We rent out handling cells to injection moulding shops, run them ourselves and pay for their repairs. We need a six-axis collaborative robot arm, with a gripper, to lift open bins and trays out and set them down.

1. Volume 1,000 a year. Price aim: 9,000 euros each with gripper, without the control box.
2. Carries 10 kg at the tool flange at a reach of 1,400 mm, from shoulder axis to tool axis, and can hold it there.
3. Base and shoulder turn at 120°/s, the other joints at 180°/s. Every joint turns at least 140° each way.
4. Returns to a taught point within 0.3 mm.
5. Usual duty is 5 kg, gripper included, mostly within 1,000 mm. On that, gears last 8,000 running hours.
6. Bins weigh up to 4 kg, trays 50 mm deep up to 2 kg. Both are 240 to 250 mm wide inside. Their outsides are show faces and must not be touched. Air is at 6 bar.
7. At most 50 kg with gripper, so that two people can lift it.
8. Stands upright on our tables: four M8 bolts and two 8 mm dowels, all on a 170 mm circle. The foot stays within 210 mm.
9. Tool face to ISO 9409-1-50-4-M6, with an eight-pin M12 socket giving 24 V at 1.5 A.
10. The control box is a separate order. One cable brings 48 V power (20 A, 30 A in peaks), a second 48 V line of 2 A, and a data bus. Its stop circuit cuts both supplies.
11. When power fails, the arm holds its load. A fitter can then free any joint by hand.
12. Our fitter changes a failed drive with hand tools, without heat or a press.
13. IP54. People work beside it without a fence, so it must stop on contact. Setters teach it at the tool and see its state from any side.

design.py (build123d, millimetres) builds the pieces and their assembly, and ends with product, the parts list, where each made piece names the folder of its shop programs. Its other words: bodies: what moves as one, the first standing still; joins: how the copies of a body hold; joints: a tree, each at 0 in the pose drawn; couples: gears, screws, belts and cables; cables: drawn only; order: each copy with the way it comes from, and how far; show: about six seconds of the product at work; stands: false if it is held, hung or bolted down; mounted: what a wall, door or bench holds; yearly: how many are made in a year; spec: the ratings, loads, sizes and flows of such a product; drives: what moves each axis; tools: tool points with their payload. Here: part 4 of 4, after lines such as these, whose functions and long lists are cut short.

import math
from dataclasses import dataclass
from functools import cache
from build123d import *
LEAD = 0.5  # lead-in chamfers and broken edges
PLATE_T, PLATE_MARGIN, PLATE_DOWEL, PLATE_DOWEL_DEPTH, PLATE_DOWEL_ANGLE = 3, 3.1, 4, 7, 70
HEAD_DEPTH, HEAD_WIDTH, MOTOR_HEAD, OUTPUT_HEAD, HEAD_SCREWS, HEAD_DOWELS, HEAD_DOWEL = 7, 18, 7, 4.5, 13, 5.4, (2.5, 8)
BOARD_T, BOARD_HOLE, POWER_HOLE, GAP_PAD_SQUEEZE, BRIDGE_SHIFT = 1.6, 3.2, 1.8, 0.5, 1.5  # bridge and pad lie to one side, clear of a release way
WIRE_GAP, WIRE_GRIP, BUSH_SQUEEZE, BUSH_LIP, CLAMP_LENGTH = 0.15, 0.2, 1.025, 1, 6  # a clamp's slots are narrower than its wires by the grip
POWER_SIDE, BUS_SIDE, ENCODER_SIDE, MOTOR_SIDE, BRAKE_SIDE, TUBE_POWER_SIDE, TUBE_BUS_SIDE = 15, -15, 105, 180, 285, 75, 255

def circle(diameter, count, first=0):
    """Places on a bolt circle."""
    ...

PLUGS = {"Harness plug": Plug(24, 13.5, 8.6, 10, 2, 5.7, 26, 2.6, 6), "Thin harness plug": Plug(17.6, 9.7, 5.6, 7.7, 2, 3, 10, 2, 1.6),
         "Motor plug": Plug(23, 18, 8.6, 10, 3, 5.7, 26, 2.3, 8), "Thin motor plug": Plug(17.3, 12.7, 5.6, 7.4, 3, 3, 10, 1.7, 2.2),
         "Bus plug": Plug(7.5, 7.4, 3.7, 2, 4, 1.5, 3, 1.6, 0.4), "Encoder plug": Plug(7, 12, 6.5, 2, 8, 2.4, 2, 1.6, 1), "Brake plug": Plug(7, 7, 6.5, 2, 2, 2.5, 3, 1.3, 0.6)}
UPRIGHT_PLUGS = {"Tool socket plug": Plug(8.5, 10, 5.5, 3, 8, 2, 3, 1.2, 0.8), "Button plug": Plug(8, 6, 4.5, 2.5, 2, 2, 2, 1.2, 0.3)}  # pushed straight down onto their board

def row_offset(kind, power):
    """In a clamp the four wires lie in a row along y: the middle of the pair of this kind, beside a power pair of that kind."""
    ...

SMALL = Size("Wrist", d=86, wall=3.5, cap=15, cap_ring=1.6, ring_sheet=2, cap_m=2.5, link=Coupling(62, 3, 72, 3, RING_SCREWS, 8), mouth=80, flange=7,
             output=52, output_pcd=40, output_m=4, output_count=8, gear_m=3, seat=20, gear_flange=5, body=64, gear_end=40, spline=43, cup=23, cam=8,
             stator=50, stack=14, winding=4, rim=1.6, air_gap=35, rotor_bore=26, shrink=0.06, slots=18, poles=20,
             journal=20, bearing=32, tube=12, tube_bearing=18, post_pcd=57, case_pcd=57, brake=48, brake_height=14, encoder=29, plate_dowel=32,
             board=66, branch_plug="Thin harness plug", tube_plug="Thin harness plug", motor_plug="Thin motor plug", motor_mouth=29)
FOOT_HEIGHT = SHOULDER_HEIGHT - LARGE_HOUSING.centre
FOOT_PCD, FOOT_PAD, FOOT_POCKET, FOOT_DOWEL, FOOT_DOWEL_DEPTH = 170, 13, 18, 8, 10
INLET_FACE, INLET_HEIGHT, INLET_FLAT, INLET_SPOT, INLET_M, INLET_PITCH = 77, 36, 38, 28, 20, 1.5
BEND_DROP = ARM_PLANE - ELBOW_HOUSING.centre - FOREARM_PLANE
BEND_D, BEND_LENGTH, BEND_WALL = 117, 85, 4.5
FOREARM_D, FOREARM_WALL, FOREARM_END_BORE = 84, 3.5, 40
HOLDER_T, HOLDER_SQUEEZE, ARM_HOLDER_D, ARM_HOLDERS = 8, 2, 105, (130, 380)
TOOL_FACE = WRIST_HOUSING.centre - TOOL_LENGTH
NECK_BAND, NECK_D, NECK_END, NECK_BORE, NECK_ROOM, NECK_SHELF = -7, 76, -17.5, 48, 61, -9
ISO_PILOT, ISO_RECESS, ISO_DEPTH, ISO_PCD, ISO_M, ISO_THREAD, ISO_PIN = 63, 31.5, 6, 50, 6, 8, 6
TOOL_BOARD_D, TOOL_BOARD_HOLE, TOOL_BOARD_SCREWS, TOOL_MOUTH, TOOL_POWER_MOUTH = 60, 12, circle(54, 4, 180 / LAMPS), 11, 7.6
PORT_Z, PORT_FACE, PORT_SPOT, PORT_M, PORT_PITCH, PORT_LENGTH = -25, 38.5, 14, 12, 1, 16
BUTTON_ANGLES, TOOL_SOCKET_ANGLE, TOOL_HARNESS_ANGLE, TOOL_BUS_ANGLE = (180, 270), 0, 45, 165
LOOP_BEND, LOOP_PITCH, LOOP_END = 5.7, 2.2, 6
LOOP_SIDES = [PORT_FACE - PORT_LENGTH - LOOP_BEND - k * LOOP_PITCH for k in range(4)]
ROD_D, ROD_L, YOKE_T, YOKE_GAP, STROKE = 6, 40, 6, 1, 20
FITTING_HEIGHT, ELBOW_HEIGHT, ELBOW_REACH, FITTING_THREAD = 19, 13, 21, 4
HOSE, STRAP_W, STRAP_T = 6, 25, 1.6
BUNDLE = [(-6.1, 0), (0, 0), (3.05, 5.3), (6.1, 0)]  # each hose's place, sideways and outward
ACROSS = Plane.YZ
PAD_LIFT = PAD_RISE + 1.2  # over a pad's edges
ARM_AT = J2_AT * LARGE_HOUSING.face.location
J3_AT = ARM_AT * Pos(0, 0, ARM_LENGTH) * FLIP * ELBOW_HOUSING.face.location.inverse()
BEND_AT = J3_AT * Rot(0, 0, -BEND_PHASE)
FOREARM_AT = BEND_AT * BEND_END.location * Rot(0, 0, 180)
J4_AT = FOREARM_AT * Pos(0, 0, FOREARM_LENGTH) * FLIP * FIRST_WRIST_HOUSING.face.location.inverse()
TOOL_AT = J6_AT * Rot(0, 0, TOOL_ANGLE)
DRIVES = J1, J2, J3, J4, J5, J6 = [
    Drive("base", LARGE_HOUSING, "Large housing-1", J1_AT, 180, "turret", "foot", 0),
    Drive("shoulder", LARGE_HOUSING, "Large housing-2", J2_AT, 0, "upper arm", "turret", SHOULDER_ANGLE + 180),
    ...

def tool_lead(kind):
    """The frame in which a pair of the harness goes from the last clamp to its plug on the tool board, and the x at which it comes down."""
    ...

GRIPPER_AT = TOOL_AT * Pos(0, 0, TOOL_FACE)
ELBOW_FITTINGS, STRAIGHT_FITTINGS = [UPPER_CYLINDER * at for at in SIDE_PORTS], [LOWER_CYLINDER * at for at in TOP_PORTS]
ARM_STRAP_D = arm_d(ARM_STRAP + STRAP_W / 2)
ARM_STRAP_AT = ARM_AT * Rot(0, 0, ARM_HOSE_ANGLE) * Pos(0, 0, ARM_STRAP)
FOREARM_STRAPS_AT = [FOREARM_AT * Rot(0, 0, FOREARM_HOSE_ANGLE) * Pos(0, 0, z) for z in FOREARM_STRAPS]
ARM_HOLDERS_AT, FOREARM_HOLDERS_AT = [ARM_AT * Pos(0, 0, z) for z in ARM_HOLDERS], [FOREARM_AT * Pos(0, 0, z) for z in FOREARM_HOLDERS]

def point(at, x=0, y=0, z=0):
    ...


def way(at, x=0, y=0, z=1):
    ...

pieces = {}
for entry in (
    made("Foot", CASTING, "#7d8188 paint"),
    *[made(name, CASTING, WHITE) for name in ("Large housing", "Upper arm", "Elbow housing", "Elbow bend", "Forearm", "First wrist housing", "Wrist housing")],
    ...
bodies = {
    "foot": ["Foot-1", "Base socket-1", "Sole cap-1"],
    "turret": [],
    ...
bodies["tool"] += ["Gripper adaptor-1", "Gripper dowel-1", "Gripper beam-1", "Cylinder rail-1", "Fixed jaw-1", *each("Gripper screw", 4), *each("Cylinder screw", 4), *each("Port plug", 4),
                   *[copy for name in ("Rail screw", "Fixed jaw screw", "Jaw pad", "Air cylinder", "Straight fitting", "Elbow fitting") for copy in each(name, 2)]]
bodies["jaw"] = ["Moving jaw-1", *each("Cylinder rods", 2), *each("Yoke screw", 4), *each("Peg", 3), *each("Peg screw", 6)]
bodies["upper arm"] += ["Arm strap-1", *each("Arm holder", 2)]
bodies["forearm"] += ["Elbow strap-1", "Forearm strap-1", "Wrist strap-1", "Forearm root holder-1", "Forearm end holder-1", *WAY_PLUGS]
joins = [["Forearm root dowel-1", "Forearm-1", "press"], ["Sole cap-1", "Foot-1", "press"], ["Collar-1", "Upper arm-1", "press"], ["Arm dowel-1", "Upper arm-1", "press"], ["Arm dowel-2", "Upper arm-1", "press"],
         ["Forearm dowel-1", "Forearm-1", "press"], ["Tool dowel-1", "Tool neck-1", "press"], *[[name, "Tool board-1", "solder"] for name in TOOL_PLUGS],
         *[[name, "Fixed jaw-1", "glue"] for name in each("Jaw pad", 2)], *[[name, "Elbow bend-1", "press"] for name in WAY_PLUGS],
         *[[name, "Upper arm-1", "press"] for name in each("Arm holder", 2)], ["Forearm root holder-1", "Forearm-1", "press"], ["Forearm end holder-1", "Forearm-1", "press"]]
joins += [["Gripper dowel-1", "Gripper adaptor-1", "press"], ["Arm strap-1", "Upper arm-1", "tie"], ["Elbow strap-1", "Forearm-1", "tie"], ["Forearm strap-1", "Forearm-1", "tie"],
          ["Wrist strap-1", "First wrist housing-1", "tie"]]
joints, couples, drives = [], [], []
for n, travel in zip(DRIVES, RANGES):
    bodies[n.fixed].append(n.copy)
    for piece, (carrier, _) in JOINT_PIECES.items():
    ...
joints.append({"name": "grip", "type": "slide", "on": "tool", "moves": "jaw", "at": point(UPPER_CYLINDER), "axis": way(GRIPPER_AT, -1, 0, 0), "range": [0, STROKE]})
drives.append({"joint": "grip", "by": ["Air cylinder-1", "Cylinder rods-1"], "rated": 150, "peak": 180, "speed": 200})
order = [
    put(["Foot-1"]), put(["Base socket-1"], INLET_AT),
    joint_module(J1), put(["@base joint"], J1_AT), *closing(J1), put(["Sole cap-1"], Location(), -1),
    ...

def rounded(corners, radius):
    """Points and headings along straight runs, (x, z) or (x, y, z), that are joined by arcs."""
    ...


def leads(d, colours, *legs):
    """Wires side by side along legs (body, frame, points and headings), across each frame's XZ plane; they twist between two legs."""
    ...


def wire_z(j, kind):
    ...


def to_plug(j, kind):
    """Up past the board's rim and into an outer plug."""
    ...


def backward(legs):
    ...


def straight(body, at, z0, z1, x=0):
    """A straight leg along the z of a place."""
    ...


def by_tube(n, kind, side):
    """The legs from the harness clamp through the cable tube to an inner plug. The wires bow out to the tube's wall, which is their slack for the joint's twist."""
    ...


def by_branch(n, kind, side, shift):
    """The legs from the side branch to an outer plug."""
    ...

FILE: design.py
def harness(colours, to_tool, thick, thin, outer, inner, tool_mouth):
    """A pair of wires from the base socket to the tool board, with thick plugs up to the elbow; to_tool of them go beyond the last joint."""
    heavy, light = row_offset(thick, "Harness plug"), row_offset(thin, "Thin harness plug")
    tube = lambda n, kind: by_tube(n, kind, inner)
    held = lambda body, places, offset: [straight(body, at, 0, HOLDER_T, offset / 2) for at in places]  # one pair on the other
    foot = ("foot", Pos(0, heavy), rounded([(INLET_FACE - 14, INLET_HEIGHT), (0, INLET_HEIGHT), (0, FOOT_HEIGHT - 20)], 20))
    bend = ("forearm", BEND_AT * Pos(0, light), rounded([(0, -15), (0, -BEND_DROP), (BEND_LENGTH - 10, -BEND_DROP)], 50))
    (frame, x), z = tool_lead(thin), NECK_SHELF - BOARD_T - PLUGS[thin].height / 2
    tool = ("tool", TOOL_AT * frame, rounded([(x, -SMALL.link.spigot - BUSH_LIP - 1), (x, z), (tool_mouth, z)], PLUGS[thin].bend))
    runs = [(thick, [foot, *tube(J1, thick)]), (thick, backward(by_branch(J1, thick, outer, heavy)) + tube(J2, thick)),
            (thick, backward(by_branch(J2, thick, outer, heavy)) + held("upper arm", ARM_HOLDERS_AT, heavy) + by_branch(J3, thick, outer, heavy)),
            (thin, [*backward(tube(J3, thin)), bend, *held("forearm", FOREARM_HOLDERS_AT, light), *by_branch(J4, thin, outer, light)]),
            (thin, backward(tube(J4, thin)) + by_branch(J5, thin, outer, light)), (thin, backward(tube(J5, thin)) + by_branch(J6, thin, outer, light))]
    return [wire for kind, legs in runs for wire in leads(PLUGS[kind].wire, colours, *legs)] + leads(PLUGS[thin].wire, colours[:to_tool], *backward(tube(J6, thin)), tool)


def motor_leads(n):
    """Out of the case's notch, once round a service loop beside the brake, and over the board's rim into the plug on top."""
    j, p = n.size, PLUGS[n.size.motor_plug]
    coil, top, level, z = (j.air_gap + j.stator) / 4, j.stack_end + j.winding, (j.case_end + j.plate) / 2, wire_z(j, j.motor_plug)
    centre, pitch = (j.brake + p.wire) / 2 + LEAD + p.bend, -4 * (p.wire + WIRE_GAP)
    outer = centre + p.bend
    rise = rounded([(coil, top), (outer, top + outer - coil), (outer, level)], p.bend)
    loop = [(Vector(centre + p.bend * c, pitch * k / 8, level + p.bend * s), Vector(-s, pitch / (2 * math.pi * p.bend), c).normalized()) for k, (c, s) in enumerate(circle(2, 8)) if k]
    over = rounded([(outer, z - p.bend), (outer, z), (j.motor_mouth, z)], p.bend)
    return leads(p.wire, ("brown", "blue", "yellow"), (n.fixed, n.at * Rot(0, 0, MOTOR_SIDE), rise + loop + [(Vector(outer, pitch, level + 1), Vector(0, 0, 1))] + over))


def port_leads(angle, kind, *rows):
    """From a port's back round the flange's room, each lead inside the one before, and up into its plug."""
    p, at, (a, b, c, d) = UPRIGHT_PLUGS[kind], TOOL_AT * Rot(0, 0, angle), LOOP_SIDES
    corners = [(x, y, PORT_Z) for x, y in ((PORT_FACE - PORT_LENGTH, 0), (a, 0), (a, b), (-c, b), (-c, -d), (LOOP_END, -d))]
    path, wires = rounded([*corners, (LOOP_END, -d, NECK_SHELF - BOARD_T - p.length)], LOOP_BEND), []
    for row, colours in enumerate(rows):
        for k, colour in enumerate(colours):
            through, side = [], None
            for place, heading in path:
                side = side if heading.Z > 1e-6 else Vector(0, 0, 1).cross(heading)
                offset = (side * (row - (len(rows) - 1) / 2) + heading.cross(side) * (k - (len(colours) - 1) / 2)) * (p.wire + WIRE_GAP)
                through.append(["tool", point(at, *(place + offset)), way(at, *heading)])
            wires.append({"d": p.wire, "finish": colour + " plastic", "through": through})
    return wires


# Rails
#   48 V power, 20 A, 30 A peak: from the control box through the base socket; red and black wires from board to board. It feeds the bridges and the tool board only.
#     The wires are 2.5 mm2 up to the elbow, behind the box's 25 A fuse, and 0.75 mm2 from there on, behind a 10 A fuse on the elbow's board; the tool board has its own, of 2 A.
#   48 V safe line, 2 A, fused in the box: the orange wire from drive to drive, back by the black one. It alone feeds the brakes, the gate drivers and the drives' logic,
#     and nothing leads from the power rail to it, so a turning motor cannot hold a brake open.
#     The box, which is left out, holds mains and earth, the fuses, and the two-channel stop circuit, which opens both lines: gates and brakes then drop without any processor.
#     Its chopper (on at 53 V, into 3.3 ohms, 850 W) stays on the arm's side of the power contactor and takes what braking returns.
#     Its hold-to-run release button feeds the safe line from a cell of its own, so that a joint's brake can be opened and the arm moved with the power rail off.
#   12 V, 0.5 A and 3.3 V, 0.3 A: on each drive board, from the safe line, for its gate drivers, processor, bus and encoders.
#   24 V, 1.5 A and 3.3 V: on the tool board, for the tool socket, the lamps and both buttons. An electronic fuse limits the socket to 1.7 A, under what coil, plug and pins bear,
#     and cuts a short off before the 24 V sags, so that processor, buttons and bus run on; the two outputs are self-protected switches.
#   Bus: the violet shielded pair, from board to board, each with its own crystal; it ends in 120 ohms on the tool board.
#     Each lead is finished and tested before it goes in: its plugs pass the cable tubes one after the other.
#     The wires twist only inside the cable tubes, between the clamp in the output flange and the ties on the board. They are tied before every plug of a drive board, and held in both long links.
# In each joint: motor, three leads, from the bridge by the motor plug; brake, two leads, from its switch (48 V pulsed to 24 V) by the brake plug;
#   each encoder, one six-core cable, to the encoder plug.
# Gripper: four 6 mm hoses at 6 bar to the two ports of each cylinder; the spare ports are plugged, with sealant.
#   The hoses go on from the floor to the cell's valve, which is left out. Strapped as they are, they allow the cell's moves, not each joint's whole range.
cables = [*harness(("red", "black"), 2, "Harness plug", "Thin harness plug", POWER_SIDE, TUBE_POWER_SIDE, TOOL_POWER_MOUTH),
          *harness(("violet", "orange"), 1, "Bus plug", "Bus plug", BUS_SIDE, TUBE_BUS_SIDE, TOOL_MOUTH)]
for n in DRIVES:
    j = n.size
    side = lambda angle, kind, corners, shift=0: (n.fixed, n.at * Rot(0, 0, angle) * Pos(0, shift), rounded(corners + to_plug(j, kind), PLUGS[kind].bend))
    cables += motor_leads(n)
    cables += leads(PLUGS["Brake plug"].wire, ("white", "grey"), side(BRAKE_SIDE, "Brake plug", [(j.brake / 2, j.case_end + 11), (j.riser, j.case_end + 11)]))
    for shift, z in ((-1.5, j.plate - MOTOR_HEAD / 2), (1.5, j.plate + PLATE_T + OUTPUT_HEAD / 2)):
        cables += leads(PLUGS["Encoder plug"].wire, ("grey",), side(ENCODER_SIDE, "Encoder plug", [(j.head_radius + HEAD_DEPTH / 2, z), (j.riser, z)], shift))
cables += port_leads(TOOL_SOCKET_ANGLE, "Tool socket plug", ("brown", "blue", "white", "green"), ("yellow", "grey", "pink", "red"))
for angle in BUTTON_ANGLES:
    cables += port_leads(angle, "Button plug", ("white", "grey"))


def around(body, at, angle, radius, z, along=0):
    """A station of the hose bundle: its place, its outward side, and its heading where a strap holds it."""
    at = at * Rot(0, 0, angle)
    return body, point(at, radius, 0, z), Vector(way(at, 1, 0, 0)), Vector(way(at, z=along)) if along else None


def hanging(body, at, place, outward, heading=None):
    return body, point(at, *place), Vector(way(at, *outward)), heading and Vector(way(at, *heading)).normalized()


def strapped(body, at, d, along=1):
    return [around(body, at, 0, (d + HOSE) / 2 + 0.4, z, along) for z in (-1, STRAP_W + 1)[::along]]


BUNDLE_WAY = [
    hanging("foot", Location(), (-265, -270, 3.2), (0, 0, 1)), hanging("foot", Location(), (-265, -205, 8), (0, -0.3, 1)), hanging("foot", Location(), (-265, -155, 55), (0, -1, 0.5)),
    hanging("turret", Location(), (-265, -100, 168), (-1, -1, 0)), hanging("upper arm", Location(), (-265, -58, 300), (-1, 0, 0)), hanging("upper arm", Location(), (-255, -42, 430), (-1, 0.5, 0)),
    *strapped("upper arm", ARM_STRAP_AT, ARM_STRAP_D + 2 * PAD_LIFT),
    around("upper arm", ARM_AT, -88, 60, 490), around("upper arm", J3_AT, -95, 65, 52), around("upper arm", J3_AT, -135, 65, 32), around("upper arm", J3_AT, -175, 64, 4),
    around("forearm", J3_AT, 150, 63.5, -22), around("forearm", J3_AT, 122, 70.5, -41), around("forearm", FOREARM_AT, 90, 51, -1),
    *strapped("forearm", FOREARM_STRAPS_AT[0], FOREARM_D), *strapped("forearm", FOREARM_STRAPS_AT[1], FOREARM_D),
    around("forearm", FOREARM_AT, 80, 47, 375), around("forearm", FOREARM_AT, 98, 49, 445), around("forearm", J4_AT, 98, 47.5, 52),
    around("forearm", J4_AT, 130, 47, 35), around("forearm", J4_AT, 156, 47, 13),
    *[hanging("tool", GRIPPER_AT, place, outward) for place, outward in (
        ((28, -84, 46), (-1, -0.5, 0)), ((17, -95, -5), (-1, -0.5, 0)), ((-10, -86, -32), (-0.8, -0.7, 0.5)), ((-43, -61, -31), (-0.8, -0.5, 0.6)), ((-65, -30, -13), (-0.4, -0.4, 1)),
        ((-68, 3, -3), (-0.1, 0, 1)))],
    hanging("tool", GRIPPER_AT, (-46, 35, 0), (0, 0, 1), (1, 0.75, 0.05)),
]
# From the bundle's end, each hose finds its own way round the gripper's far side
HOSE_ENDS = [
    ([((-14, 56, 8), (1, 0.3, 0.05)), ((14, 59, -20), (0, -0.15, -1)), ((-14, 50, -47), (-1, -0.15, 0))], ELBOW_FITTINGS[0] * ACROSS.location * Pos(0, ELBOW_HEIGHT, ELBOW_REACH)),
    ([((-8, 49, -1), (1, 0.1, -0.15)), ((20, 49, -32), (0, 0, -1)), ((-12, 48.5, -63), (-1, 0, 0))], ELBOW_FITTINGS[1] * ACROSS.location * Pos(0, ELBOW_HEIGHT, ELBOW_REACH)),
    ([((-4, 45, 7), (1, 0, -0.15)), ((34, 43, -36), (0, 0, -1)), ((-14, 41, -78), (-1, -0.1, -0.1)), ((-72, 31, -81), (-1, -0.2, -0.1))], STRAIGHT_FITTINGS[1] * Pos(0, 0, FITTING_HEIGHT)),
    ([((-6, 40, -3), (1, 0, -0.2)), ((26, 36, -42), (0, -0.1, -1)), ((-14, 31, -84), (-1, -0.1, 0)), ((-44, 27, -85), (-1, 0, 0))], STRAIGHT_FITTINGS[0] * Pos(0, 0, FITTING_HEIGHT)),
]
for (sideways, outward), (ends, mouth) in zip(BUNDLE, HOSE_ENDS):
    stations = []
    for k, (body, place, out, heading) in enumerate(BUNDLE_WAY):
        before, after = BUNDLE_WAY[max(k - 1, 0)][1], BUNDLE_WAY[min(k + 1, len(BUNDLE_WAY) - 1)][1]
        heading = heading or sum(((b - a).normalized() for a, b in ((before, place), (place, after)) if a != b), Vector()).normalized()
        side = heading.cross(out).normalized()
        stations.append([body, place + side * sideways + side.cross(heading) * outward, list(heading)])
    stations += [["tool", point(GRIPPER_AT, *place), list(Vector(way(GRIPPER_AT, *heading)).normalized())] for place, heading in ends]
    stations += [["tool", point(mouth, z=z), way(mouth, z=-1)] for z in (3, -8)]
    cables.append({"d": HOSE, "finish": "#ff5a1e plastic", "through": stations})

product = {
    "name": "Six-axis collaborative arm, 10 kg, 1400 mm",
    "yearly": 1000,
    "pieces": pieces,
    "bodies": bodies,
    "joins": joins,
    "joints": joints,
    "couples": couples,
    "drives": drives,
    "tools": [{"on": "Tool flange-1", "at": point(TOOL_AT, z=TOOL_FACE), "payload_kg": 10}],
    "cables": cables,
    "order": order,
    "show": [
        {"light": True, "move": {"shoulder": -7, "elbow": -3, "wrist 1": 6}, "seconds": 0.9}, {"move": {"grip": STROKE}, "seconds": 0.4},
        {"move": {"shoulder": 8, "elbow": 22, "wrist 1": 20}, "seconds": 1}, {"move": {"base": -55, "wrist 2": 35, "wrist 3": -70}, "seconds": 1.4},
        {"move": {"shoulder": -12, "elbow": 8, "wrist 1": 0, "wrist 2": 0}, "seconds": 0.9}, {"move": {"grip": 0}, "seconds": 0.4},
        {"move": {"base": 0, "shoulder": 0, "elbow": 0, "wrist 3": 0}, "seconds": 1.3}],
    "stands": False,
    "mounted": ["Foot-1"],
    # 40 kg for the arm, and an estimate of 1 kg for the gripper
    "spec": {"grams": 41000, "volts": 48, "watts": 1000, "ip": 54,
             "loads": [{"on": "Tool flange-1", "newtons": 100, "way": [0, 0, -1]}, {"on": "Fixed jaw-1", "newtons": 180, "way": way(GRIPPER_AT, 1, 0, 0)}],
             "mates": [["Tool flange-1", f"PCD {ISO_PCD}"], ["Foot-1", f"PCD {FOOT_PCD}"]]},
}
